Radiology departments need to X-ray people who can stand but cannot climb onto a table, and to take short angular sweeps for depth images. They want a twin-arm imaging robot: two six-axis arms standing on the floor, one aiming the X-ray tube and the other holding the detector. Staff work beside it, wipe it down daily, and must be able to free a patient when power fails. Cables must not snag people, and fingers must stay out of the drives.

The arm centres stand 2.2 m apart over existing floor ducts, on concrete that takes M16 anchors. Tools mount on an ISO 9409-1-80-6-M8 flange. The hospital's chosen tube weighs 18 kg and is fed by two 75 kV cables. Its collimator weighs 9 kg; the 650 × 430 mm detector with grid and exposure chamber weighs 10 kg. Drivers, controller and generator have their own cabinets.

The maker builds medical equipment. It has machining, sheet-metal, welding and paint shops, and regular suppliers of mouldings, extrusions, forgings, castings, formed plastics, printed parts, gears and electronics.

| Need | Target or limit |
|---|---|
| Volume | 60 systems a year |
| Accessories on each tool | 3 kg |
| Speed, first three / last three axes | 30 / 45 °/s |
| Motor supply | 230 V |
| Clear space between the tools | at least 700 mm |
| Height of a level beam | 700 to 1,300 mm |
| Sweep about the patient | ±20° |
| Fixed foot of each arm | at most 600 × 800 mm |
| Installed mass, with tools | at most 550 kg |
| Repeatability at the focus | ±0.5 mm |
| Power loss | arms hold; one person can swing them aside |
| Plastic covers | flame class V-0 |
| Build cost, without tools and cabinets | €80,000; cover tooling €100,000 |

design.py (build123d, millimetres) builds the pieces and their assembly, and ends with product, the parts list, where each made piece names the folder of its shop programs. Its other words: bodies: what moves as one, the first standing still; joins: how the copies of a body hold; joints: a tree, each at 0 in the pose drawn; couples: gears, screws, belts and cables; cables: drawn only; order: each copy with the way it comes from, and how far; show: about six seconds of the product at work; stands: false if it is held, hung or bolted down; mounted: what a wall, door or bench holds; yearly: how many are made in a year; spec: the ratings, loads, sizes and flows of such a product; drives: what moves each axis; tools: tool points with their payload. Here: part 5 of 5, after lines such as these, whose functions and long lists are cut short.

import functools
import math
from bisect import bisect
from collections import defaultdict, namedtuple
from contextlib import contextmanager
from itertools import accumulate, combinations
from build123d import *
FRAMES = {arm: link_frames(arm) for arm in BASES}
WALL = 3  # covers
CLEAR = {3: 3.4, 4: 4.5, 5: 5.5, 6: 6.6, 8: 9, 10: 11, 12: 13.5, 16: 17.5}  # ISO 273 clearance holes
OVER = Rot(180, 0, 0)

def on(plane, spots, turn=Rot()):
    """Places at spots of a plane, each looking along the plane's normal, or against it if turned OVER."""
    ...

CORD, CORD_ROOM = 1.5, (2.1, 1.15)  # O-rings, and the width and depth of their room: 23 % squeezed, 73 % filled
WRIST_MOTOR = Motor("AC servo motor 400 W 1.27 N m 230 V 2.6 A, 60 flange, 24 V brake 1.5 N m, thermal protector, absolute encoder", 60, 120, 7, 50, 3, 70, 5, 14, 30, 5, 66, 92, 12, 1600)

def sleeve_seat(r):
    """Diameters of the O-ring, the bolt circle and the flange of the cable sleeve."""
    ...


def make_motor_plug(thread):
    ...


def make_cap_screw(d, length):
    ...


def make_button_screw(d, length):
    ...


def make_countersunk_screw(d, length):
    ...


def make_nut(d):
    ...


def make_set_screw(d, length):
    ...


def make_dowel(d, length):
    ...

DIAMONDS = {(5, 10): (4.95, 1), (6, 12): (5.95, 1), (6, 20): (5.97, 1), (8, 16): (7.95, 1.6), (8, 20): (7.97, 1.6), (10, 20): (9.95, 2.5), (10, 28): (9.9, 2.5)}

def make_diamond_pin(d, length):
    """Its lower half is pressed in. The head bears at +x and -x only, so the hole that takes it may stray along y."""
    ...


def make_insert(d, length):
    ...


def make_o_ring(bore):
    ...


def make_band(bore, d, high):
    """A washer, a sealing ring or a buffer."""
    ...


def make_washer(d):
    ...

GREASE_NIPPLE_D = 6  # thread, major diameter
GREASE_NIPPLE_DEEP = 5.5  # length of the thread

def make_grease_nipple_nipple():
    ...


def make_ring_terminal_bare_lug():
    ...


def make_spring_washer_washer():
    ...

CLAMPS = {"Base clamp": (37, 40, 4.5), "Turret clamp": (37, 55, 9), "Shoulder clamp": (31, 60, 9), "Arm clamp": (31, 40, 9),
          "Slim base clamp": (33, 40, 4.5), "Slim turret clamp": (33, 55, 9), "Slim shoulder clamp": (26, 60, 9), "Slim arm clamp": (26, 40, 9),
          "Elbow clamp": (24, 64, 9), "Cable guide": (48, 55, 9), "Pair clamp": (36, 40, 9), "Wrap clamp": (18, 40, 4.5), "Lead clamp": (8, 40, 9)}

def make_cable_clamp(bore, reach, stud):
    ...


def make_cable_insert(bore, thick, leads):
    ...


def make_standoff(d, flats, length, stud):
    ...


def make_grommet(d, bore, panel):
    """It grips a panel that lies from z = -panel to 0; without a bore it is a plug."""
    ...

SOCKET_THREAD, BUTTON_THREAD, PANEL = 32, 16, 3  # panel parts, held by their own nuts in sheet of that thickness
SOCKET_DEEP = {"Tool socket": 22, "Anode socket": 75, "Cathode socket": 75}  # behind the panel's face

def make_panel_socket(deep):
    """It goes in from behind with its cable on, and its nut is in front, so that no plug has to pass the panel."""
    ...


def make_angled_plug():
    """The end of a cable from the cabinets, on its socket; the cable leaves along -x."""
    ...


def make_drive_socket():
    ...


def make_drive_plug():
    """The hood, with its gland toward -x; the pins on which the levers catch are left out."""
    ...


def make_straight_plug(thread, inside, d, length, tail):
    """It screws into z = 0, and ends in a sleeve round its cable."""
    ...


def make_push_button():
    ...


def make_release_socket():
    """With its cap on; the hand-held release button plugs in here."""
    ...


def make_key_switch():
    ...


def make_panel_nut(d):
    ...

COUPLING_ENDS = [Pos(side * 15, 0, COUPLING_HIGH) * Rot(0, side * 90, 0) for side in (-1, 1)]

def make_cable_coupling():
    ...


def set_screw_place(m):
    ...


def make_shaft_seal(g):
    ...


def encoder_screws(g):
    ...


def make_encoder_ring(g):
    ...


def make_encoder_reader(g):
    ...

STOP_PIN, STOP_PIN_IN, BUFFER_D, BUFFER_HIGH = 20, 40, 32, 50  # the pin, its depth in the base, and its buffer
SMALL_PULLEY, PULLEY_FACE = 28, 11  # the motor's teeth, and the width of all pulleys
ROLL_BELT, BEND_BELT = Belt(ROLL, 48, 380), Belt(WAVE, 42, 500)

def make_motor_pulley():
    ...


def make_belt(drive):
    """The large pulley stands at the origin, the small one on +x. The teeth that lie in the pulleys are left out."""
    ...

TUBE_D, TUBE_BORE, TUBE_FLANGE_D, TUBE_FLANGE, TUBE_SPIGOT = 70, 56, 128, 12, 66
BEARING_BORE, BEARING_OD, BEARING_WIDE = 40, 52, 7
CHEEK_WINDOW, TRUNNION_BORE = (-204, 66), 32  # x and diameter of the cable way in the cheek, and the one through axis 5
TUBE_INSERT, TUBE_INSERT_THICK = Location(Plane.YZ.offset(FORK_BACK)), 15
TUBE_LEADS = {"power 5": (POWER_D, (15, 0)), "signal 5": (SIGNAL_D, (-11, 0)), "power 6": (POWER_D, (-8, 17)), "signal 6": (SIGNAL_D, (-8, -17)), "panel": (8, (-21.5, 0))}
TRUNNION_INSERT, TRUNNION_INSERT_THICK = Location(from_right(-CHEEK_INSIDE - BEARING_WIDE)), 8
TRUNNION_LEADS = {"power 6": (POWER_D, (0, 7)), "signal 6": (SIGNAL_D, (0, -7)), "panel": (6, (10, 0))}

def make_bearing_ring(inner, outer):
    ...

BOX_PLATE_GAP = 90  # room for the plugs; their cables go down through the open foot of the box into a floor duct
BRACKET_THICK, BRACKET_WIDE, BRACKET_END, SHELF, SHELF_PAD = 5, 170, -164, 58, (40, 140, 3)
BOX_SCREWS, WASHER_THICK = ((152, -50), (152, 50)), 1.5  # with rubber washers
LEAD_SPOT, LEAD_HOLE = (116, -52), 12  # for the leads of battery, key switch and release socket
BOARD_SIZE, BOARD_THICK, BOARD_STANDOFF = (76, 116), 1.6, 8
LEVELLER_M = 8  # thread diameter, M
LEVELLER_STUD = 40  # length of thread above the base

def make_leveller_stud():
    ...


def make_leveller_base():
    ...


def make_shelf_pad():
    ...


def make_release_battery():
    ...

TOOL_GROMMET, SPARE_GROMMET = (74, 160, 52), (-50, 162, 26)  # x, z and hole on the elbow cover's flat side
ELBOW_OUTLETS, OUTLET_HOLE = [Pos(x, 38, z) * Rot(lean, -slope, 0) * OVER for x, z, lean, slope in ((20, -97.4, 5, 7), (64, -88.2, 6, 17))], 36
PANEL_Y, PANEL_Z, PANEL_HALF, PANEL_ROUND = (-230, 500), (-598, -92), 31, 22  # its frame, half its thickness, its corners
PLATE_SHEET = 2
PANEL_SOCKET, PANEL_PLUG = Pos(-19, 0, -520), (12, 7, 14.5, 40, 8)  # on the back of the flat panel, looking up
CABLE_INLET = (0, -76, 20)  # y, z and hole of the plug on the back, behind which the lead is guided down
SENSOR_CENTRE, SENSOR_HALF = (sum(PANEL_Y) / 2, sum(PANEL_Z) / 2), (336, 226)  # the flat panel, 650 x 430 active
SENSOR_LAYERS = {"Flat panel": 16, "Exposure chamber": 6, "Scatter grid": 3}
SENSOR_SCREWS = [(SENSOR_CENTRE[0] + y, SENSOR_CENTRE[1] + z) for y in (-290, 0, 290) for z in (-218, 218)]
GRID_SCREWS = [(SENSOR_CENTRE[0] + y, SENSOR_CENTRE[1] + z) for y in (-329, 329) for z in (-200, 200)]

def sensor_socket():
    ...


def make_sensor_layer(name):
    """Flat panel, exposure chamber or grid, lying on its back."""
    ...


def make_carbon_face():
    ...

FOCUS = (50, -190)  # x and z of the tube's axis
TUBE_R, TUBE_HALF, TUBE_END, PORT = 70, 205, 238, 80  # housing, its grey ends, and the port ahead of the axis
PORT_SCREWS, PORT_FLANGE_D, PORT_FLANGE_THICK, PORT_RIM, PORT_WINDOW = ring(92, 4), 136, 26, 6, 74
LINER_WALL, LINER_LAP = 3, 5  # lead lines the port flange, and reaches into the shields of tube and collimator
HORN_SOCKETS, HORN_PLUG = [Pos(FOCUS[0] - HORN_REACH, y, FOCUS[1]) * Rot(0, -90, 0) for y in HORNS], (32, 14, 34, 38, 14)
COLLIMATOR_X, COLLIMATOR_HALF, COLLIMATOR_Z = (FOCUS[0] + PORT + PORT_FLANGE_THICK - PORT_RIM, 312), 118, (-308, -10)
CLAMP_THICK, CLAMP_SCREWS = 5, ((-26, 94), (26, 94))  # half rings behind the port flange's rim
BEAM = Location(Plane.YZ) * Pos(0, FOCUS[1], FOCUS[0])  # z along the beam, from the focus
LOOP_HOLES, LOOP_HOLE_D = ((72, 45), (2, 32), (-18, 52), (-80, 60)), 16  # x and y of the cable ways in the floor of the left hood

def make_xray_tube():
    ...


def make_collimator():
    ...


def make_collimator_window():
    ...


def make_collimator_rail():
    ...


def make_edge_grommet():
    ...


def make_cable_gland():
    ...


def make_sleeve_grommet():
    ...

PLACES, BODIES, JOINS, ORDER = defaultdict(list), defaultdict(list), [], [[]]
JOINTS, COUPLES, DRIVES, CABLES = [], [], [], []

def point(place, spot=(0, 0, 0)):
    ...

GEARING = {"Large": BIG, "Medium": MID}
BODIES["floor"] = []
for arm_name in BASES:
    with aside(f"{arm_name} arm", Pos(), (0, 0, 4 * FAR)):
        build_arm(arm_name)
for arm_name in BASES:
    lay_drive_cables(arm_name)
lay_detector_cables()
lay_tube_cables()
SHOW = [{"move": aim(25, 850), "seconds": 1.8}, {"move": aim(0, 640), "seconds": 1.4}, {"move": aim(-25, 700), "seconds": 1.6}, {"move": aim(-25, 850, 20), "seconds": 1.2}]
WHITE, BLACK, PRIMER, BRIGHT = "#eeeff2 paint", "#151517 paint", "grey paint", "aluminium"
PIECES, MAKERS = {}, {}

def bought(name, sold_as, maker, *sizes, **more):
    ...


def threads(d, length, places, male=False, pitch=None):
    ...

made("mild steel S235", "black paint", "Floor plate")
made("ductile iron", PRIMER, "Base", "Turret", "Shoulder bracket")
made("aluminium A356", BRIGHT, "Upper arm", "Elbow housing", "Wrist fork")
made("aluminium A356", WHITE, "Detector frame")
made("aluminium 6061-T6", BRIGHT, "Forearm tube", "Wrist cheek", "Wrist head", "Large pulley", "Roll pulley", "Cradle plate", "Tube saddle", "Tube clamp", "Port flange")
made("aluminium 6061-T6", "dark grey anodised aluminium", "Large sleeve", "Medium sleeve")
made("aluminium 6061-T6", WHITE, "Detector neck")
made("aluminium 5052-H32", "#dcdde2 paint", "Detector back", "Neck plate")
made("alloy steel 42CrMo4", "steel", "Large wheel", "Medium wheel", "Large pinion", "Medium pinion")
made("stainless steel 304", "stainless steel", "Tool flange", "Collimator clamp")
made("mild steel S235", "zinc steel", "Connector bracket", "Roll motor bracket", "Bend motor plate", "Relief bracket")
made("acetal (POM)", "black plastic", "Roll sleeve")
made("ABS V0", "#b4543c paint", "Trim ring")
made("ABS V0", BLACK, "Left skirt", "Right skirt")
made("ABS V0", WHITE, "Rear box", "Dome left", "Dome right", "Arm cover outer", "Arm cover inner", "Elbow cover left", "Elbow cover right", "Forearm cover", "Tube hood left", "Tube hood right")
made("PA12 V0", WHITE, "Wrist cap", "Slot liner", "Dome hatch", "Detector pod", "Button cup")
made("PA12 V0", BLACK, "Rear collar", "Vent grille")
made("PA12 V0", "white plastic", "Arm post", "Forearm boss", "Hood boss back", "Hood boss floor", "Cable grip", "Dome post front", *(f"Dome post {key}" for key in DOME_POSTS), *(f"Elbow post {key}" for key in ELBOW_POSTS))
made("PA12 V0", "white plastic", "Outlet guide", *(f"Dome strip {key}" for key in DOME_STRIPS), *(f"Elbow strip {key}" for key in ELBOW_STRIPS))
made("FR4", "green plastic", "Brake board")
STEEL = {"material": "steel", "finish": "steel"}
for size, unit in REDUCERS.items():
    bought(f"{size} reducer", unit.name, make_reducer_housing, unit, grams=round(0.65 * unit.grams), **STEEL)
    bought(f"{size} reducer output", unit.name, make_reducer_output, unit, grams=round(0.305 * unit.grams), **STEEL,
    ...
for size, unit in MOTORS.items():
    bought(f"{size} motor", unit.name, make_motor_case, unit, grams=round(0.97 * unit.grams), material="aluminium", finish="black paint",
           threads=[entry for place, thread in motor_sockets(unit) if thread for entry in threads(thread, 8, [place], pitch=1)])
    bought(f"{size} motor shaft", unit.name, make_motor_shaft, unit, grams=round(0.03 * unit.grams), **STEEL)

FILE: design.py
for size, gearing in GEARING.items():
    encoder = f"absolute magnetic ring encoder 5 V, 20 bit, bore {gearing.sleeve}"
    bought(f"{size} seal", f"radial shaft seal {gearing.sleeve} x {gearing.seal} x {gearing.seal_width}, NBR", make_shaft_seal, gearing, material="rubber NBR", finish="black rubber", grams=15)
    bought(f"{size} encoder ring", f"magnet ring of an {encoder}", make_encoder_ring, gearing, grams=2 * gearing.sleeve, **STEEL, threads=threads(4, 6, encoder_screws(gearing)))
    bought(f"{size} encoder reader", f"read head of an {encoder}", make_encoder_reader, gearing, material="plastic", finish="black plastic", grams=15)
    for bore in (gearing.reducer.body, gearing.motor.pilot, sleeve_seat(gearing.reducer)[0]):
        bought(f"O-ring {bore}", f"ORING {bore}x{CORD}", make_o_ring, bore)
POWER_POLES, SIGNAL_POLES, DATA_POLES = "S-coded, 3 poles and earth, 630 V 12 A", "A-coded, 8 poles, 30 V 2 A", "Y-coded, 30 V 6 A and data"
for name, size, poles, grams in (("Motor plug M23", 23, "keyed, 3 poles and earth, 630 V 30 A", 110), ("Motor plug M12", 12, POWER_POLES, 25),
                                 ("Signal plug M12", 12, SIGNAL_POLES, 25), ("Data plug M12", 12, DATA_POLES, 25)):
    bought(name, f"screened plug M{size} x 1, {poles}", make_motor_plug, size, material="brass", finish="nickel", grams=grams, threads=threads(size, 7, [Pos()], True, 1))
bought("Grease nipple", "grease nipple M6, DIN 71412 A, straight", make_grease_nipple_nipple, material="zinc steel", finish="zinc steel", grams=3.1,
       threads=threads(GREASE_NIPPLE_D, GREASE_NIPPLE_DEEP, [Pos()], True))
bought("Sealing ring", "flat sealing ring DIN 7603 6 x 10 x 1, copper, for M6", make_band, 6.2, 10, 1, material="copper", finish="copper", grams=0.4)
bought("Earth terminal", "bare ring terminal 4 mm2, M5", make_ring_terminal_bare_lug, material="copper, tinned", finish="tin", grams=1.5)
bought("Lock washer", "spring lock washer M5, DIN 127 B, 5.1 x 9.2 x 1.2", make_spring_washer_washer, material="zinc steel", finish="zinc steel", grams=0.364)
for name, sizes in CLAMPS.items():
    bought(name, f"{'smooth cable guide' if name == 'Cable guide' else 'rubber-lined cable clamp'} {sizes[0]}, hinged, with closing screw, on an M6 post", make_cable_clamp, *sizes, grams=sizes[1], **STEEL,
           threads=threads(6, sizes[2], [Pos()], True))
bought("Motor pulley", f"timing pulley HTD 5M, {SMALL_PULLEY} teeth, 9 wide, bore 14 with keyway", make_motor_pulley, material="aluminium", finish=BRIGHT, grams=60,
       threads=threads(5, 6, [set_screw_place(WRIST_MOTOR)]))
for name, unit in (("Roll belt", ROLL_BELT), ("Bend belt", BEND_BELT)):
    bought(name, f"timing belt HTD 5M, {unit.length} long, 9 wide", make_belt, unit, material="rubber", finish="black rubber", grams=unit.length // 28, flexible=True)
BEARING = "deep groove ball bearing 61808-2RS, 40 x 52 x 7"
bought("Wrist bearing", BEARING, make_bearing_ring, 46.1, BEARING_OD, grams=17, **STEEL)
bought("Wrist bearing inner ring", BEARING, make_bearing_ring, BEARING_BORE, 46, grams=16, **STEEL)
for name, poles in (("Cable coupling", POWER_POLES), ("Signal coupling", SIGNAL_POLES), ("Panel coupling", DATA_POLES)):
    bought(name, f"coupling M12 x 1 with foot, {poles}", make_cable_coupling, material="brass", finish="nickel", grams=50, threads=threads(12, 8, COUPLING_ENDS, pitch=1))
for name, bore, thick, leads, grams in (("Tube insert", TUBE_BORE, TUBE_INSERT_THICK, TUBE_LEADS, 40), ("Trunnion insert", TRUNNION_BORE, TRUNNION_INSERT_THICK, TRUNNION_LEADS, 7)):
    bought(name, f"slit rubber cable insert {bore} x {thick}, for {len(leads)} cables", make_cable_insert, bore, thick, leads, material="rubber", finish="black rubber", grams=grams)
bought("Panel plug", "hybrid plug M12 x 1, Y-coded, 30 V 6 A and data, moulded on its lead", make_straight_plug, *PANEL_PLUG, material="brass", finish="nickel", grams=20, threads=threads(12, 7, [Pos()], True, 1))
bought("Horn plug", "mini high-voltage plug 75 kV with captive ring nut M32 x 1.5, moulded on its cable", make_straight_plug, *HORN_PLUG, material="brass", finish="nickel", grams=110,
       threads=threads(*HORN_PLUG[:2], [Pos()], True, 1.5))
bought("Lead liner", f"lead tube {PORT_WINDOW} x {LINER_WALL}, painted, cut to length", make_band, PORT_WINDOW - 0.3 - 2 * LINER_WALL, PORT_WINDOW - 0.3, PORT_FLANGE_THICK + 2 * LINER_LAP,
       material="lead", finish="dark grey paint", grams=270)
bought("Cover washer", f"EPDM washer {CLEAR[5]} x 15 x {WASHER_THICK}", make_band, CLEAR[5], 15, WASHER_THICK, material="rubber", finish="grey rubber", grams=0.3)
bought("Button washer", f"EPDM washer {BUTTON_THREAD + 0.5} x 24 x {WASHER_THICK}", make_band, BUTTON_THREAD + 0.5, 24, WASHER_THICK, material="rubber", finish="grey rubber", grams=0.5)
bought("Shelf pad", "self-adhesive EPDM pad {} x {} x {}".format(*SHELF_PAD), make_shelf_pad, material="rubber", finish="black rubber", grams=20)
LEVELLER = "levelling foot, fixed base M8 x 40, base 40, 120 kg"
bought("Levelling foot stud", LEVELLER, make_leveller_stud, material="zinc steel", finish="zinc steel", grams=17, threads=threads(LEVELLER_M, LEVELLER_STUD, [OVER], True))
bought("Levelling foot base", LEVELLER, make_leveller_base, material="pa6", finish="black plastic", grams=6.1)
bought("Release battery", "lithium primary battery pack 24 V 1.5 Ah, with its own PTC protection, in a screw-on case", make_release_battery, material="plastic", finish="black plastic", grams=170)
for name, sold_as, maker, grams in (("Release switch", "key switch M16 x 1, key free only when off, 24 V 3 A", make_key_switch, 25),
                                    ("Release socket", "panel socket M16 x 1, 2 poles, 24 V 3 A, with sealing cap", make_release_socket, 15)):
    bought(name, sold_as, maker, material="plastic", finish="light grey plastic", grams=grams, threads=threads(BUTTON_THREAD, 10, [Pos()], True, 1))
DRIVE_CONNECTOR = "heavy-duty modular connector set, size 24B, bulkhead housing with two levers and side-entry hood, 400 V: 6 poles 40 A, 16 poles 16 A, 84 signal poles"
bought("Drive socket", DRIVE_CONNECTOR, make_drive_socket, material="aluminium", finish="grey paint", grams=380)
bought("Drive plug", DRIVE_CONNECTOR, make_drive_plug, material="aluminium", finish="grey paint", grams=450)
bought("Stop pin", f"hardened dowel pin {STOP_PIN} m6 x {STOP_PIN_IN + BUFFER_HIGH}, steel, ISO 8734", make_dowel, STOP_PIN + 0.02, STOP_PIN_IN + BUFFER_HIGH, grams=220, **STEEL)
for (size, length), (head, _) in DIAMONDS.items():
    bought(f"Diamond pin {size}x{length}", f"diamond locating pin, hardened steel, press-fit shank {size} m6, head {head}, {length} long", make_diamond_pin, size, length,
           grams=round(0.005 * size ** 2 * length, 1), **STEEL)
bought("Stop buffer", f"polyurethane hollow buffer {BUFFER_D} x {BUFFER_HIGH}, 90 Shore A", make_band, STOP_PIN - 0.5, BUFFER_D, BUFFER_HIGH, material="rubber", finish="black rubber", grams=30)
for name, rating in (("Tool", "hybrid, 19 poles, 400 V 10 A"), ("Anode", "mini receptacle 75 kV"), ("Cathode", "mini receptacle 75 kV")):
    bought(f"{name} socket", f"circular panel socket M32 x 1.5, rear-mounted, keyed, {rating}", make_panel_socket, SOCKET_DEEP[f"{name} socket"], material="brass", finish="nickel", grams=120,
           threads=threads(SOCKET_THREAD, 20, [Pos(0, 0, 18)], True, 1.5))
    bought(f"{name} plug", f"angled circular plug M32 x 1.5, keyed, {rating.replace('receptacle', 'plug')}", make_angled_plug, material="brass", finish="nickel", grams=180,
           threads=threads(SOCKET_THREAD, 12, [Pos(0, 0, 18)], pitch=1.5))
bought("Enable button", "panel push button M16 x 1, momentary, 24 V 3 A", make_push_button, material="plastic", finish="black plastic", grams=15, threads=threads(BUTTON_THREAD, 10, [Pos()], True, 1))
for name, size, pitch in (("Socket nut", SOCKET_THREAD, 1.5), ("Button nut", BUTTON_THREAD, 1)):
    bought(name, f"panel nut M{size} x {pitch}", make_panel_nut, size, material="brass", finish="nickel", grams=size // 3, threads=threads(size, 4, [Pos(0, 0, -PANEL)], pitch=pitch))
for name, size, flats, length, stud in (("Board standoff", 3, 5.5, BOARD_STANDOFF, 5), ("Box standoff", 5, 10, BOX_PLATE_GAP, 6)):
    bought(name, f"brass spacer bolt M{size}, {length} long, key {flats}", make_standoff, size, flats, length, stud, material="brass", finish="nickel",
           grams=round(0.007 * flats ** 2 * length, 1), threads=threads(size, stud, [Pos()], True) + threads(size, 2 * size, [Pos(0, 0, length)]))
for name, size, bore, sheet in (("Hose grommet", TOOL_GROMMET[2], 30, WALL), ("Bundle grommet", TOOL_GROMMET[2], 44, WALL), ("Outlet grommet", OUTLET_HOLE, 20, WALL), ("Outlet plug", OUTLET_HOLE, 0, WALL),
                                ("Blind grommet", SPARE_GROMMET[2], 0, WALL), ("Loop grommet", LOOP_HOLE_D, 11, WALL), ("Neck grommet", CABLE_INLET[2], 0, PLATE_SHEET),
                                ("Lead grommet", LEAD_HOLE, 9.5, BRACKET_THICK)):
    bought(name, f"rubber grommet for a hole of {size} in {sheet} sheet, {f'slit, bore {bore}' if bore else 'closed'}", make_grommet, size, bore, sheet,
           material="rubber", finish="black rubber", grams=size // 4, flexible=True)
bought("Sleeve grommet", f"rubber grommet with bend sleeve for a hole of {LOOP_HOLE_D} in {WALL} sheet, bore 11", make_sleeve_grommet, material="rubber", finish="grey rubber", grams=6, flexible=True)
bought("Cable gland", "flanged cable gland for cable of 10, four holes on a square of 34", make_cable_gland, material="brass", finish="nickel", grams=75)
bought("Edge grommet", f"slit rubber U grommet for a notch of {SPARE_GROMMET[2]} in {WALL} sheet, bore 20", make_edge_grommet, material="rubber", finish="black rubber", grams=8, flexible=True)
bought("Flat panel", "flat-panel X-ray detector 650 x 430, 24 V 30 W", make_sensor_layer, "Flat panel", material="aluminium", finish="dark grey paint", grams=6500,
       threads=threads(5, 11, on(Plane.XY, SENSOR_SCREWS, OVER)) + threads(4, 9, on(Pos(0, 0, SENSOR_LAYERS["Flat panel"]), GRID_SCREWS)) + threads(12, 8, [sensor_socket()], pitch=1))
bought("Exposure chamber", "three-field exposure chamber 672 x 452", make_sensor_layer, "Exposure chamber", material="plastic", finish="grey plastic", grams=1300)
bought("Scatter grid", "anti-scatter grid 672 x 452, 10 to 1", make_sensor_layer, "Scatter grid", material="aluminium", finish=BRIGHT, grams=2200)
bought("Carbon face", "carbon fibre laminate 2 thick, cut and drilled to size", make_carbon_face, material="plastic", finish=WHITE, grams=1100)
XRAY_TUBE, COLLIMATOR = "rotating-anode X-ray tube assembly 150 kV, with thermal switch", "motorised X-ray collimator 24 V 2 A, with field light"
bought("X-ray tube", XRAY_TUBE, make_xray_tube, material="aluminium", finish="#85858a paint", grams=18000,
       threads=threads(6, 13, on(BEAM * Pos(0, 0, PORT), PORT_SCREWS)) + threads(HORN_PLUG[0], HORN_PLUG[1] + 1, HORN_SOCKETS, pitch=1.5))
bought("Collimator", COLLIMATOR, make_collimator, material="steel", finish=WHITE, grams=8300,
       threads=threads(6, 14, on(BEAM * Pos(0, 0, COLLIMATOR_X[0] - FOCUS[0]), [(x, side * y) for x, y in CLAMP_SCREWS for side in (1, -1)], OVER)))
bought("Collimator window", COLLIMATOR, make_collimator_window, material="plastic", finish="#20222a plastic", grams=50)
bought("Collimator rail", COLLIMATOR, make_collimator_rail, material="aluminium", finish="#77777c paint", grams=320)
STANDARD = {"Cap screw": ("ISO4762", make_cap_screw), "Button screw": ("ISO7380", make_button_screw), "Nut": ("ISO4032", make_nut), "Washer": ("ISO7089", make_washer),
            "Countersunk screw": ("ISO10642", make_countersunk_screw), "Set screw": ("ISO4026", make_set_screw), "Dowel": ("ISO2338", make_dowel), "Insert": ("INSERT", make_insert)}
for name in PLACES:
    kind, _, size = name.rpartition(" ")
    if kind in STANDARD:
        size += "x8" * (kind == "Insert")
        bought(name, f"{STANDARD[kind][0]} {size}", STANDARD[kind][1], *map(int, size.lstrip("M").split("x")))


if __name__ == "__main__":
    shape = {name: make() for name, make in MAKERS.items()}
    assembly = Compound(children=[
        *[place * shape["Floor plate"] for place in PLACES["Floor plate"]],  # Floor plate
        *[place * shape["Base"] for place in PLACES["Base"]],  # Base
        *[place * shape["Stop pin"] for place in PLACES["Stop pin"]],  # Stop pin
        *[place * shape["Stop buffer"] for place in PLACES["Stop buffer"]],  # Stop buffer
        *[place * shape["Connector bracket"] for place in PLACES["Connector bracket"]],  # Connector bracket
        *[place * shape["Earth terminal"] for place in PLACES["Earth terminal"]],  # Earth terminal
        *[place * shape["Lock washer"] for place in PLACES["Lock washer"]],  # Lock washer
        *[place * shape["Slim base clamp"] for place in PLACES["Slim base clamp"]],  # Slim base clamp
        *[place * shape["Board standoff"] for place in PLACES["Board standoff"]],  # Board standoff
        *[place * shape["Brake board"] for place in PLACES["Brake board"]],  # Brake board
        *[place * shape["Levelling foot stud"] for place in PLACES["Levelling foot stud"]],  # Levelling foot stud
        *[place * shape["Levelling foot base"] for place in PLACES["Levelling foot base"]],  # Levelling foot base
        *[place * shape["Shelf pad"] for place in PLACES["Shelf pad"]],  # Shelf pad
        *[place * shape["Tool socket"] for place in PLACES["Tool socket"]],  # Tool socket
        *[place * shape["Socket nut"] for place in PLACES["Socket nut"]],  # Socket nut
        *[place * shape["Drive socket"] for place in PLACES["Drive socket"]],  # Drive socket
        *[place * shape["Release battery"] for place in PLACES["Release battery"]],  # Release battery
        *[place * shape["Lead grommet"] for place in PLACES["Lead grommet"]],  # Lead grommet
        *[place * shape["Box standoff"] for place in PLACES["Box standoff"]],  # Box standoff
        *[place * shape["Turret"] for place in PLACES["Turret"]],  # Turret
        *[place * shape["Cable guide"] for place in PLACES["Cable guide"]],  # Cable guide
        *[place * shape["Slim turret clamp"] for place in PLACES["Slim turret clamp"]],  # Slim turret clamp
        *[place * shape["O-ring 182"] for place in PLACES["O-ring 182"]],  # O-ring 182
        *[place * shape["Large reducer"] for place in PLACES["Large reducer"]],  # Large reducer
        *[place * shape["Large reducer output"] for place in PLACES["Large reducer output"]],  # Large reducer output
        *[place * shape["Large reducer input"] for place in PLACES["Large reducer input"]],  # Large reducer input
        *[place * shape["Large wheel"] for place in PLACES["Large wheel"]],  # Large wheel
        *[place * shape["Large seal"] for place in PLACES["Large seal"]],  # Large seal
        *[place * shape["O-ring 76"] for place in PLACES["O-ring 76"]],  # O-ring 76
        *[place * shape["Large sleeve"] for place in PLACES["Large sleeve"]],  # Large sleeve
        *[place * shape["Large encoder ring"] for place in PLACES["Large encoder ring"]],  # Large encoder ring
        *[place * shape["Large encoder reader"] for place in PLACES["Large encoder reader"]],  # Large encoder reader
        *[place * shape["Grease nipple"] for place in PLACES["Grease nipple"]],  # Grease nipple
        *[place * shape["Sealing ring"] for place in PLACES["Sealing ring"]],  # Sealing ring
        *[place * shape["O-ring 110"] for place in PLACES["O-ring 110"]],  # O-ring 110
        *[place * shape["Base motor"] for place in PLACES["Base motor"]],  # Base motor
        *[place * shape["Base motor shaft"] for place in PLACES["Base motor shaft"]],  # Base motor shaft
        *[place * shape["Large pinion"] for place in PLACES["Large pinion"]],  # Large pinion
        *[place * shape["Motor plug M23"] for place in PLACES["Motor plug M23"]],  # Motor plug M23
        *[place * shape["Signal plug M12"] for place in PLACES["Signal plug M12"]],  # Signal plug M12
        *[place * shape["Shoulder bracket"] for place in PLACES["Shoulder bracket"]],  # Shoulder bracket
        *[place * shape["Shoulder motor"] for place in PLACES["Shoulder motor"]],  # Shoulder motor
        *[place * shape["Shoulder motor shaft"] for place in PLACES["Shoulder motor shaft"]],  # Shoulder motor shaft
        *[place * shape["Slim shoulder clamp"] for place in PLACES["Slim shoulder clamp"]],  # Slim shoulder clamp
        *[place * shape["Dome right"] for place in PLACES["Dome right"]],  # Dome right
        *[place * shape["Dome hatch"] for place in PLACES["Dome hatch"]],  # Dome hatch
        *[place * shape["Dome left"] for place in PLACES["Dome left"]],  # Dome left
        *[place * shape["Dome strip back"] for place in PLACES["Dome strip back"]],  # Dome strip back
        *[place * shape["Dome strip front"] for place in PLACES["Dome strip front"]],  # Dome strip front
        *[place * shape["Dome post top"] for place in PLACES["Dome post top"]],  # Dome post top
        *[place * shape["Dome post back"] for place in PLACES["Dome post back"]],  # Dome post back
        *[place * shape["Dome post low"] for place in PLACES["Dome post low"]],  # Dome post low
        *[place * shape["Dome post front"] for place in PLACES["Dome post front"]],  # Dome post front
        *[place * shape["Left skirt"] for place in PLACES["Left skirt"]],  # Left skirt
        *[place * shape["Trim ring"] for place in PLACES["Trim ring"]],  # Trim ring
        *[place * shape["Right skirt"] for place in PLACES["Right skirt"]],  # Right skirt
        *[place * shape["Drive plug"] for place in PLACES["Drive plug"]],  # Drive plug
        *[place * shape["Tool plug"] for place in PLACES["Tool plug"]],  # Tool plug
        *[place * shape["Rear box"] for place in PLACES["Rear box"]],  # Rear box
        *[place * shape["Button washer"] for place in PLACES["Button washer"]],  # Button washer
        *[place * shape["Release switch"] for place in PLACES["Release switch"]],  # Release switch
        *[place * shape["Button nut"] for place in PLACES["Button nut"]],  # Button nut
        *[place * shape["Release socket"] for place in PLACES["Release socket"]],  # Release socket
        *[place * shape["Rear collar"] for place in PLACES["Rear collar"]],  # Rear collar
        *[place * shape["Cover washer"] for place in PLACES["Cover washer"]],  # Cover washer
        *[place * shape["Upper arm"] for place in PLACES["Upper arm"]],  # Upper arm
        *[place * shape["Slim arm clamp"] for place in PLACES["Slim arm clamp"]],  # Slim arm clamp
        *[place * shape["Outlet guide"] for place in PLACES["Outlet guide"]],  # Outlet guide
        *[place * shape["Arm cover inner"] for place in PLACES["Arm cover inner"]],  # Arm cover inner
        *[place * shape["Elbow housing"] for place in PLACES["Elbow housing"]],  # Elbow housing
        *[place * shape["Lead clamp"] for place in PLACES["Lead clamp"]],  # Lead clamp
        *[place * shape["Elbow clamp"] for place in PLACES["Elbow clamp"]],  # Elbow clamp
        *[place * shape["O-ring 146"] for place in PLACES["O-ring 146"]],  # O-ring 146
        *[place * shape["Medium reducer"] for place in PLACES["Medium reducer"]],  # Medium reducer
        *[place * shape["Medium reducer output"] for place in PLACES["Medium reducer output"]],  # Medium reducer output
        *[place * shape["Medium reducer input"] for place in PLACES["Medium reducer input"]],  # Medium reducer input
        *[place * shape["Medium wheel"] for place in PLACES["Medium wheel"]],  # Medium wheel
        *[place * shape["Medium seal"] for place in PLACES["Medium seal"]],  # Medium seal
        *[place * shape["O-ring 53"] for place in PLACES["O-ring 53"]],  # O-ring 53
        *[place * shape["Medium sleeve"] for place in PLACES["Medium sleeve"]],  # Medium sleeve
        *[place * shape["Medium encoder ring"] for place in PLACES["Medium encoder ring"]],  # Medium encoder ring
        *[place * shape["Medium encoder reader"] for place in PLACES["Medium encoder reader"]],  # Medium encoder reader
        *[place * shape["O-ring 70"] for place in PLACES["O-ring 70"]],  # O-ring 70
        *[place * shape["Elbow motor"] for place in PLACES["Elbow motor"]],  # Elbow motor
        *[place * shape["Elbow motor shaft"] for place in PLACES["Elbow motor shaft"]],  # Elbow motor shaft
        *[place * shape["Medium pinion"] for place in PLACES["Medium pinion"]],  # Medium pinion
        *[place * shape["Motor plug M12"] for place in PLACES["Motor plug M12"]],  # Motor plug M12
        *[place * shape["Roll reducer"] for place in PLACES["Roll reducer"]],  # Roll reducer
        *[place * shape["Roll reducer output"] for place in PLACES["Roll reducer output"]],  # Roll reducer output
        *[place * shape["Roll reducer input"] for place in PLACES["Roll reducer input"]],  # Roll reducer input
        *[place * shape["Roll pulley"] for place in PLACES["Roll pulley"]],  # Roll pulley
        *[place * shape["Wrist motor"] for place in PLACES["Wrist motor"]],  # Wrist motor
        *[place * shape["Wrist motor shaft"] for place in PLACES["Wrist motor shaft"]],  # Wrist motor shaft
        *[place * shape["Roll motor bracket"] for place in PLACES["Roll motor bracket"]],  # Roll motor bracket
        *[place * shape["Motor pulley"] for place in PLACES["Motor pulley"]],  # Motor pulley
        *[place * shape["Roll belt"] for place in PLACES["Roll belt"]],  # Roll belt
        *[place * shape["Roll sleeve"] for place in PLACES["Roll sleeve"]],  # Roll sleeve
        *[place * shape["Forearm tube"] for place in PLACES["Forearm tube"]],  # Forearm tube
        *[place * shape["Tube insert"] for place in PLACES["Tube insert"]],  # Tube insert
        *[place * shape["Wrist fork"] for place in PLACES["Wrist fork"]],  # Wrist fork
        *[place * shape["Wave reducer"] for place in PLACES["Wave reducer"]],  # Wave reducer
        *[place * shape["Wave reducer output"] for place in PLACES["Wave reducer output"]],  # Wave reducer output
        *[place * shape["Wave reducer input"] for place in PLACES["Wave reducer input"]],  # Wave reducer input
        *[place * shape["Large pulley"] for place in PLACES["Large pulley"]],  # Large pulley
        *[place * shape["Wrist head"] for place in PLACES["Wrist head"]],  # Wrist head
        *[place * shape["Small reducer"] for place in PLACES["Small reducer"]],  # Small reducer
        *[place * shape["Small reducer output"] for place in PLACES["Small reducer output"]],  # Small reducer output
        *[place * shape["Small reducer input"] for place in PLACES["Small reducer input"]],  # Small reducer input
        *[place * shape["Tool flange"] for place in PLACES["Tool flange"]],  # Tool flange
        *[place * shape["Flange motor"] for place in PLACES["Flange motor"]],  # Flange motor
        *[place * shape["Flange motor shaft"] for place in PLACES["Flange motor shaft"]],  # Flange motor shaft
        *[place * shape["Wrist cap"] for place in PLACES["Wrist cap"]],  # Wrist cap
        *[place * shape["Bend motor plate"] for place in PLACES["Bend motor plate"]],  # Bend motor plate
        *[place * shape["Bend belt"] for place in PLACES["Bend belt"]],  # Bend belt
        *[place * shape["Wrist cheek"] for place in PLACES["Wrist cheek"]],  # Wrist cheek
        *[place * shape["Wrist bearing"] for place in PLACES["Wrist bearing"]],  # Wrist bearing
        *[place * shape["Wrist bearing inner ring"] for place in PLACES["Wrist bearing inner ring"]],  # Wrist bearing inner ring
        *[place * shape["Trunnion insert"] for place in PLACES["Trunnion insert"]],  # Trunnion insert
        *[place * shape["Cable coupling"] for place in PLACES["Cable coupling"]],  # Cable coupling
        *[place * shape["Panel coupling"] for place in PLACES["Panel coupling"]],  # Panel coupling
        *[place * shape["Data plug M12"] for place in PLACES["Data plug M12"]],  # Data plug M12
        *[place * shape["Signal coupling"] for place in PLACES["Signal coupling"]],  # Signal coupling
        *[place * shape["Forearm cover"] for place in PLACES["Forearm cover"]],  # Forearm cover
        *[place * shape["Forearm boss"] for place in PLACES["Forearm boss"]],  # Forearm boss
        *[place * shape["Slot liner"] for place in PLACES["Slot liner"]],  # Slot liner
        *[place * shape["Elbow cover right"] for place in PLACES["Elbow cover right"]],  # Elbow cover right
        *[place * shape["Vent grille"] for place in PLACES["Vent grille"]],  # Vent grille
        *[place * shape["Hose grommet"] for place in PLACES["Hose grommet"]],  # Hose grommet
        *[place * shape["Blind grommet"] for place in PLACES["Blind grommet"]],  # Blind grommet
        *[place * shape["Elbow cover left"] for place in PLACES["Elbow cover left"]],  # Elbow cover left
        *[place * shape["Elbow strip top"] for place in PLACES["Elbow strip top"]],  # Elbow strip top
        *[place * shape["Elbow strip back"] for place in PLACES["Elbow strip back"]],  # Elbow strip back
        *[place * shape["Elbow strip front"] for place in PLACES["Elbow strip front"]],  # Elbow strip front
        *[place * shape["Elbow post back"] for place in PLACES["Elbow post back"]],  # Elbow post back
        *[place * shape["Elbow post top"] for place in PLACES["Elbow post top"]],  # Elbow post top
        *[place * shape["Elbow post front"] for place in PLACES["Elbow post front"]],  # Elbow post front
        *[place * shape["Outlet plug"] for place in PLACES["Outlet plug"]],  # Outlet plug
        *[place * shape["Arm cover outer"] for place in PLACES["Arm cover outer"]],  # Arm cover outer
        *[place * shape["Arm post"] for place in PLACES["Arm post"]],  # Arm post
        *[place * shape["Detector neck"] for place in PLACES["Detector neck"]],  # Detector neck
        *[place * shape["Detector frame"] for place in PLACES["Detector frame"]],  # Detector frame
        *[place * shape["Flat panel"] for place in PLACES["Flat panel"]],  # Flat panel
        *[place * shape["Exposure chamber"] for place in PLACES["Exposure chamber"]],  # Exposure chamber
        *[place * shape["Scatter grid"] for place in PLACES["Scatter grid"]],  # Scatter grid
        *[place * shape["Carbon face"] for place in PLACES["Carbon face"]],  # Carbon face
        *[place * shape["Panel plug"] for place in PLACES["Panel plug"]],  # Panel plug
        *[place * shape["Detector back"] for place in PLACES["Detector back"]],  # Detector back
        *[place * shape["Button cup"] for place in PLACES["Button cup"]],  # Button cup
        *[place * shape["Enable button"] for place in PLACES["Enable button"]],  # Enable button
        *[place * shape["Detector pod"] for place in PLACES["Detector pod"]],  # Detector pod
        *[place * shape["Neck plate"] for place in PLACES["Neck plate"]],  # Neck plate
        *[place * shape["Neck grommet"] for place in PLACES["Neck grommet"]],  # Neck grommet
        *[place * shape["Base clamp"] for place in PLACES["Base clamp"]],  # Base clamp
        *[place * shape["Anode socket"] for place in PLACES["Anode socket"]],  # Anode socket
        *[place * shape["Cathode socket"] for place in PLACES["Cathode socket"]],  # Cathode socket
        *[place * shape["Turret clamp"] for place in PLACES["Turret clamp"]],  # Turret clamp
        *[place * shape["Shoulder clamp"] for place in PLACES["Shoulder clamp"]],  # Shoulder clamp
        *[place * shape["Anode plug"] for place in PLACES["Anode plug"]],  # Anode plug
        *[place * shape["Cathode plug"] for place in PLACES["Cathode plug"]],  # Cathode plug
        *[place * shape["Arm clamp"] for place in PLACES["Arm clamp"]],  # Arm clamp
        *[place * shape["Pair clamp"] for place in PLACES["Pair clamp"]],  # Pair clamp
        *[place * shape["Bundle grommet"] for place in PLACES["Bundle grommet"]],  # Bundle grommet
        *[place * shape["Outlet grommet"] for place in PLACES["Outlet grommet"]],  # Outlet grommet
        *[place * shape["Cradle plate"] for place in PLACES["Cradle plate"]],  # Cradle plate
        *[place * shape["Tube saddle"] for place in PLACES["Tube saddle"]],  # Tube saddle
        *[place * shape["X-ray tube"] for place in PLACES["X-ray tube"]],  # X-ray tube
        *[place * shape["Port flange"] for place in PLACES["Port flange"]],  # Port flange
        *[place * shape["Lead liner"] for place in PLACES["Lead liner"]],  # Lead liner
        *[place * shape["Collimator"] for place in PLACES["Collimator"]],  # Collimator
        *[place * shape["Collimator window"] for place in PLACES["Collimator window"]],  # Collimator window
        *[place * shape["Collimator rail"] for place in PLACES["Collimator rail"]],  # Collimator rail
        *[place * shape["Collimator clamp"] for place in PLACES["Collimator clamp"]],  # Collimator clamp
        *[place * shape["Tube clamp"] for place in PLACES["Tube clamp"]],  # Tube clamp
        *[place * shape["Horn plug"] for place in PLACES["Horn plug"]],  # Horn plug
        *[place * shape["Relief bracket"] for place in PLACES["Relief bracket"]],  # Relief bracket
        *[place * shape["Wrap clamp"] for place in PLACES["Wrap clamp"]],  # Wrap clamp
        *[place * shape["Tube hood left"] for place in PLACES["Tube hood left"]],  # Tube hood left
        *[place * shape["Edge grommet"] for place in PLACES["Edge grommet"]],  # Edge grommet
        *[place * shape["Hood boss back"] for place in PLACES["Hood boss back"]],  # Hood boss back
        *[place * shape["Hood boss floor"] for place in PLACES["Hood boss floor"]],  # Hood boss floor
        *[place * shape["Cable grip"] for place in PLACES["Cable grip"]],  # Cable grip
        *[place * shape["Cable gland"] for place in PLACES["Cable gland"]],  # Cable gland
        *[place * shape["Sleeve grommet"] for place in PLACES["Sleeve grommet"]],  # Sleeve grommet
        *[place * shape["Loop grommet"] for place in PLACES["Loop grommet"]],  # Loop grommet
        *[place * shape["Tube hood right"] for place in PLACES["Tube hood right"]],  # Tube hood right
        *[place * shape["Button screw M4x10"] for place in PLACES["Button screw M4x10"]],  # Button screw M4x10
        *[place * shape["Button screw M5x12"] for place in PLACES["Button screw M5x12"]],  # Button screw M5x12
        *[place * shape["Button screw M5x30"] for place in PLACES["Button screw M5x30"]],  # Button screw M5x30
        *[place * shape["Cap screw M10x35"] for place in PLACES["Cap screw M10x35"]],  # Cap screw M10x35
        *[place * shape["Cap screw M10x40"] for place in PLACES["Cap screw M10x40"]],  # Cap screw M10x40
        *[place * shape["Cap screw M12x35"] for place in PLACES["Cap screw M12x35"]],  # Cap screw M12x35
        *[place * shape["Cap screw M12x40"] for place in PLACES["Cap screw M12x40"]],  # Cap screw M12x40
        *[place * shape["Cap screw M3x16"] for place in PLACES["Cap screw M3x16"]],  # Cap screw M3x16
        *[place * shape["Cap screw M3x6"] for place in PLACES["Cap screw M3x6"]],  # Cap screw M3x6
        *[place * shape["Cap screw M4x10"] for place in PLACES["Cap screw M4x10"]],  # Cap screw M4x10
        *[place * shape["Cap screw M4x12"] for place in PLACES["Cap screw M4x12"]],  # Cap screw M4x12
        *[place * shape["Cap screw M4x16"] for place in PLACES["Cap screw M4x16"]],  # Cap screw M4x16
        *[place * shape["Cap screw M5x10"] for place in PLACES["Cap screw M5x10"]],  # Cap screw M5x10
        *[place * shape["Cap screw M5x12"] for place in PLACES["Cap screw M5x12"]],  # Cap screw M5x12
        *[place * shape["Cap screw M5x14"] for place in PLACES["Cap screw M5x14"]],  # Cap screw M5x14
        *[place * shape["Cap screw M5x16"] for place in PLACES["Cap screw M5x16"]],  # Cap screw M5x16
        *[place * shape["Cap screw M5x20"] for place in PLACES["Cap screw M5x20"]],  # Cap screw M5x20
        *[place * shape["Cap screw M5x8"] for place in PLACES["Cap screw M5x8"]],  # Cap screw M5x8
        *[place * shape["Cap screw M6x10"] for place in PLACES["Cap screw M6x10"]],  # Cap screw M6x10
        *[place * shape["Cap screw M6x14"] for place in PLACES["Cap screw M6x14"]],  # Cap screw M6x14
        *[place * shape["Cap screw M6x16"] for place in PLACES["Cap screw M6x16"]],  # Cap screw M6x16
        *[place * shape["Cap screw M6x20"] for place in PLACES["Cap screw M6x20"]],  # Cap screw M6x20
        *[place * shape["Cap screw M6x25"] for place in PLACES["Cap screw M6x25"]],  # Cap screw M6x25
        *[place * shape["Cap screw M6x30"] for place in PLACES["Cap screw M6x30"]],  # Cap screw M6x30
        *[place * shape["Cap screw M8x25"] for place in PLACES["Cap screw M8x25"]],  # Cap screw M8x25
        *[place * shape["Cap screw M8x30"] for place in PLACES["Cap screw M8x30"]],  # Cap screw M8x30
        *[place * shape["Cap screw M8x40"] for place in PLACES["Cap screw M8x40"]],  # Cap screw M8x40
        *[place * shape["Cap screw M8x70"] for place in PLACES["Cap screw M8x70"]],  # Cap screw M8x70
        *[place * shape["Countersunk screw M3x8"] for place in PLACES["Countersunk screw M3x8"]],  # Countersunk screw M3x8
        *[place * shape["Diamond pin 10x20"] for place in PLACES["Diamond pin 10x20"]],  # Diamond pin 10x20
        *[place * shape["Diamond pin 10x28"] for place in PLACES["Diamond pin 10x28"]],  # Diamond pin 10x28
        *[place * shape["Diamond pin 5x10"] for place in PLACES["Diamond pin 5x10"]],  # Diamond pin 5x10
        *[place * shape["Diamond pin 6x12"] for place in PLACES["Diamond pin 6x12"]],  # Diamond pin 6x12
        *[place * shape["Diamond pin 6x20"] for place in PLACES["Diamond pin 6x20"]],  # Diamond pin 6x20
        *[place * shape["Diamond pin 8x16"] for place in PLACES["Diamond pin 8x16"]],  # Diamond pin 8x16
        *[place * shape["Diamond pin 8x20"] for place in PLACES["Diamond pin 8x20"]],  # Diamond pin 8x20
        *[place * shape["Dowel 10x20"] for place in PLACES["Dowel 10x20"]],  # Dowel 10x20
        *[place * shape["Dowel 10x28"] for place in PLACES["Dowel 10x28"]],  # Dowel 10x28
        *[place * shape["Dowel 6x20"] for place in PLACES["Dowel 6x20"]],  # Dowel 6x20
        *[place * shape["Dowel 8x16"] for place in PLACES["Dowel 8x16"]],  # Dowel 8x16

        *[place * shape["Insert M4"] for place in PLACES["Insert M4"]],  # Insert M4
        *[place * shape["Insert M5"] for place in PLACES["Insert M5"]],  # Insert M5
        *[place * shape["Nut M8"] for place in PLACES["Nut M8"]],  # Nut M8
        *[place * shape["Set screw M4x6"] for place in PLACES["Set screw M4x6"]],  # Set screw M4x6
        *[place * shape["Set screw M5x6"] for place in PLACES["Set screw M5x6"]],  # Set screw M5x6
        *[place * shape["Washer M10"] for place in PLACES["Washer M10"]],  # Washer M10
        *[place * shape["Washer M12"] for place in PLACES["Washer M12"]],  # Washer M12
        *[place * shape["Washer M6"] for place in PLACES["Washer M6"]],  # Washer M6
    ])

product = {
    "name": "Twin-arm X-ray imaging robot",
    "yearly": 60,
    "pieces": PIECES,
    "bodies": dict(BODIES),
    "joins": JOINS,
    "joints": JOINTS,
    "couples": COUPLES,
    "drives": DRIVES,
    # Detector and tube head are drawn and weigh in by themselves; the payload is what may be added to them (filters, cone, handle).
    "tools": [{"on": "Carbon face-1", "at": point(FRAMES["detector"]["flange"], (PANEL_HALF, *SENSOR_CENTRE)), "payload_kg": 3},
              {"on": "X-ray tube-1", "at": point(FRAMES["tube"]["flange"] * BEAM), "payload_kg": 3}],
    # Electrics of each arm. Servo drivers, generator and stop circuit stand in cabinets of their own; the cables end at the base's connectors.
    # 230 V from six drivers, each with its own fuse and current limit: drive socket - a screened power lead for each motor, with three phases and earth.
    #     Motors 1 and 2 (8 and 11 A, 18 A at the joint's peak): 40 A contacts, 4 x 2.5 mm2, 11 across, M23 plugs of 30 A.
    #     Motors 3 (5 A, peak 9), 4 and 5 (2.6 A, peak 9) and 6 (1.5 A, peak 4.5): 16 A contacts, 4 x 1 mm2, 8 across, S-coded M12 plugs of 12 A; motor 6 by couplings on the wrist's cheek.
    #     Each motor's brake (0.9 A at most), thermal protector and encoder have a signal lead of their own: four screened pairs of 0.25 mm2, 6.5 across, 8-pole M12 plug of 2 A.
    #     Between moves the brakes hold and the motors are off; castings and vents take their heat.
    # Earth: drive socket - a lead each to its own screw on connector bracket, turret, upper arm and elbow housing;
    #     forearm and wrist by the frames of motors 5 and 6; detector and tube by a core of their leads, and the tube by its cables' screens as well.
    # 24 V, 4 A, from the cabinet: drive socket - brake board (5 A fuse) - two safety contacts in series, each read back - a relay for each axis - its brake.
    #     Each relay is held by the brake output of its own driver: a driver that trips (thermal protector, fuse, following error) closes its brake, and its fault contact opens both safety contacts.
    #     The stop buttons in the room open both safety contacts and the drivers' safe-torque-off inputs. The controller tries each brake against its motor at start-up.
    # Release, for axis 1 only, which its load can't turn: 24 V from the cabinet or, without mains, from the battery (own 3 A fuse) - key switch in the rear box - hold-to-run button on a 4 m lead, plugged in beside it -
    #     resting contact of that axis's relay - its brake. Whoever swings the arm off the patient also holds the button. The controller reads back key and button, and won't run while either is live.
    #     No wire of the release reaches the brakes of axes 2 to 6, which bear weight: they open only through both safety contacts, with their driver holding the load.
    #     To lift a tool off a patient without mains, the drivers run at creep speed from the cabinet's standby supply.
    # 5 V, 1.5 A, from the drivers: drive socket - six motor encoders by the signal leads, and the ring encoders of axes 1 to 3 by a lead each.
    # Detector, 24 V 1.5 A and data: tool socket - lead in the pale hose - coupling on the wrist's cheek - coil round axis 5 - hollow axis 6 - flat panel, exposure chamber and enable button.
    # Tube, +75 and -75 kV from the generator: anode and cathode sockets - two cables, in pale wraps where they show - horn plugs. They are drawn in from the base, plug first.
    #     Stator (230 V), thermal switch and collimator (24 V 2 A): tool socket - supply lead - cable grip - grey loop - the tube's terminal box - collimator.
    "cables": CABLES,
    "order": ORDER[0],
    "show": SHOW,
    "stands": False,
    "mounted": ["Floor plate-1", "Floor plate-2"],  # each by six M16 anchors, which belong to the building
    "spec": {"grams": 461000, "volts": 230, "mates": [["Tool flange-1", "PCD 80"]]},
}
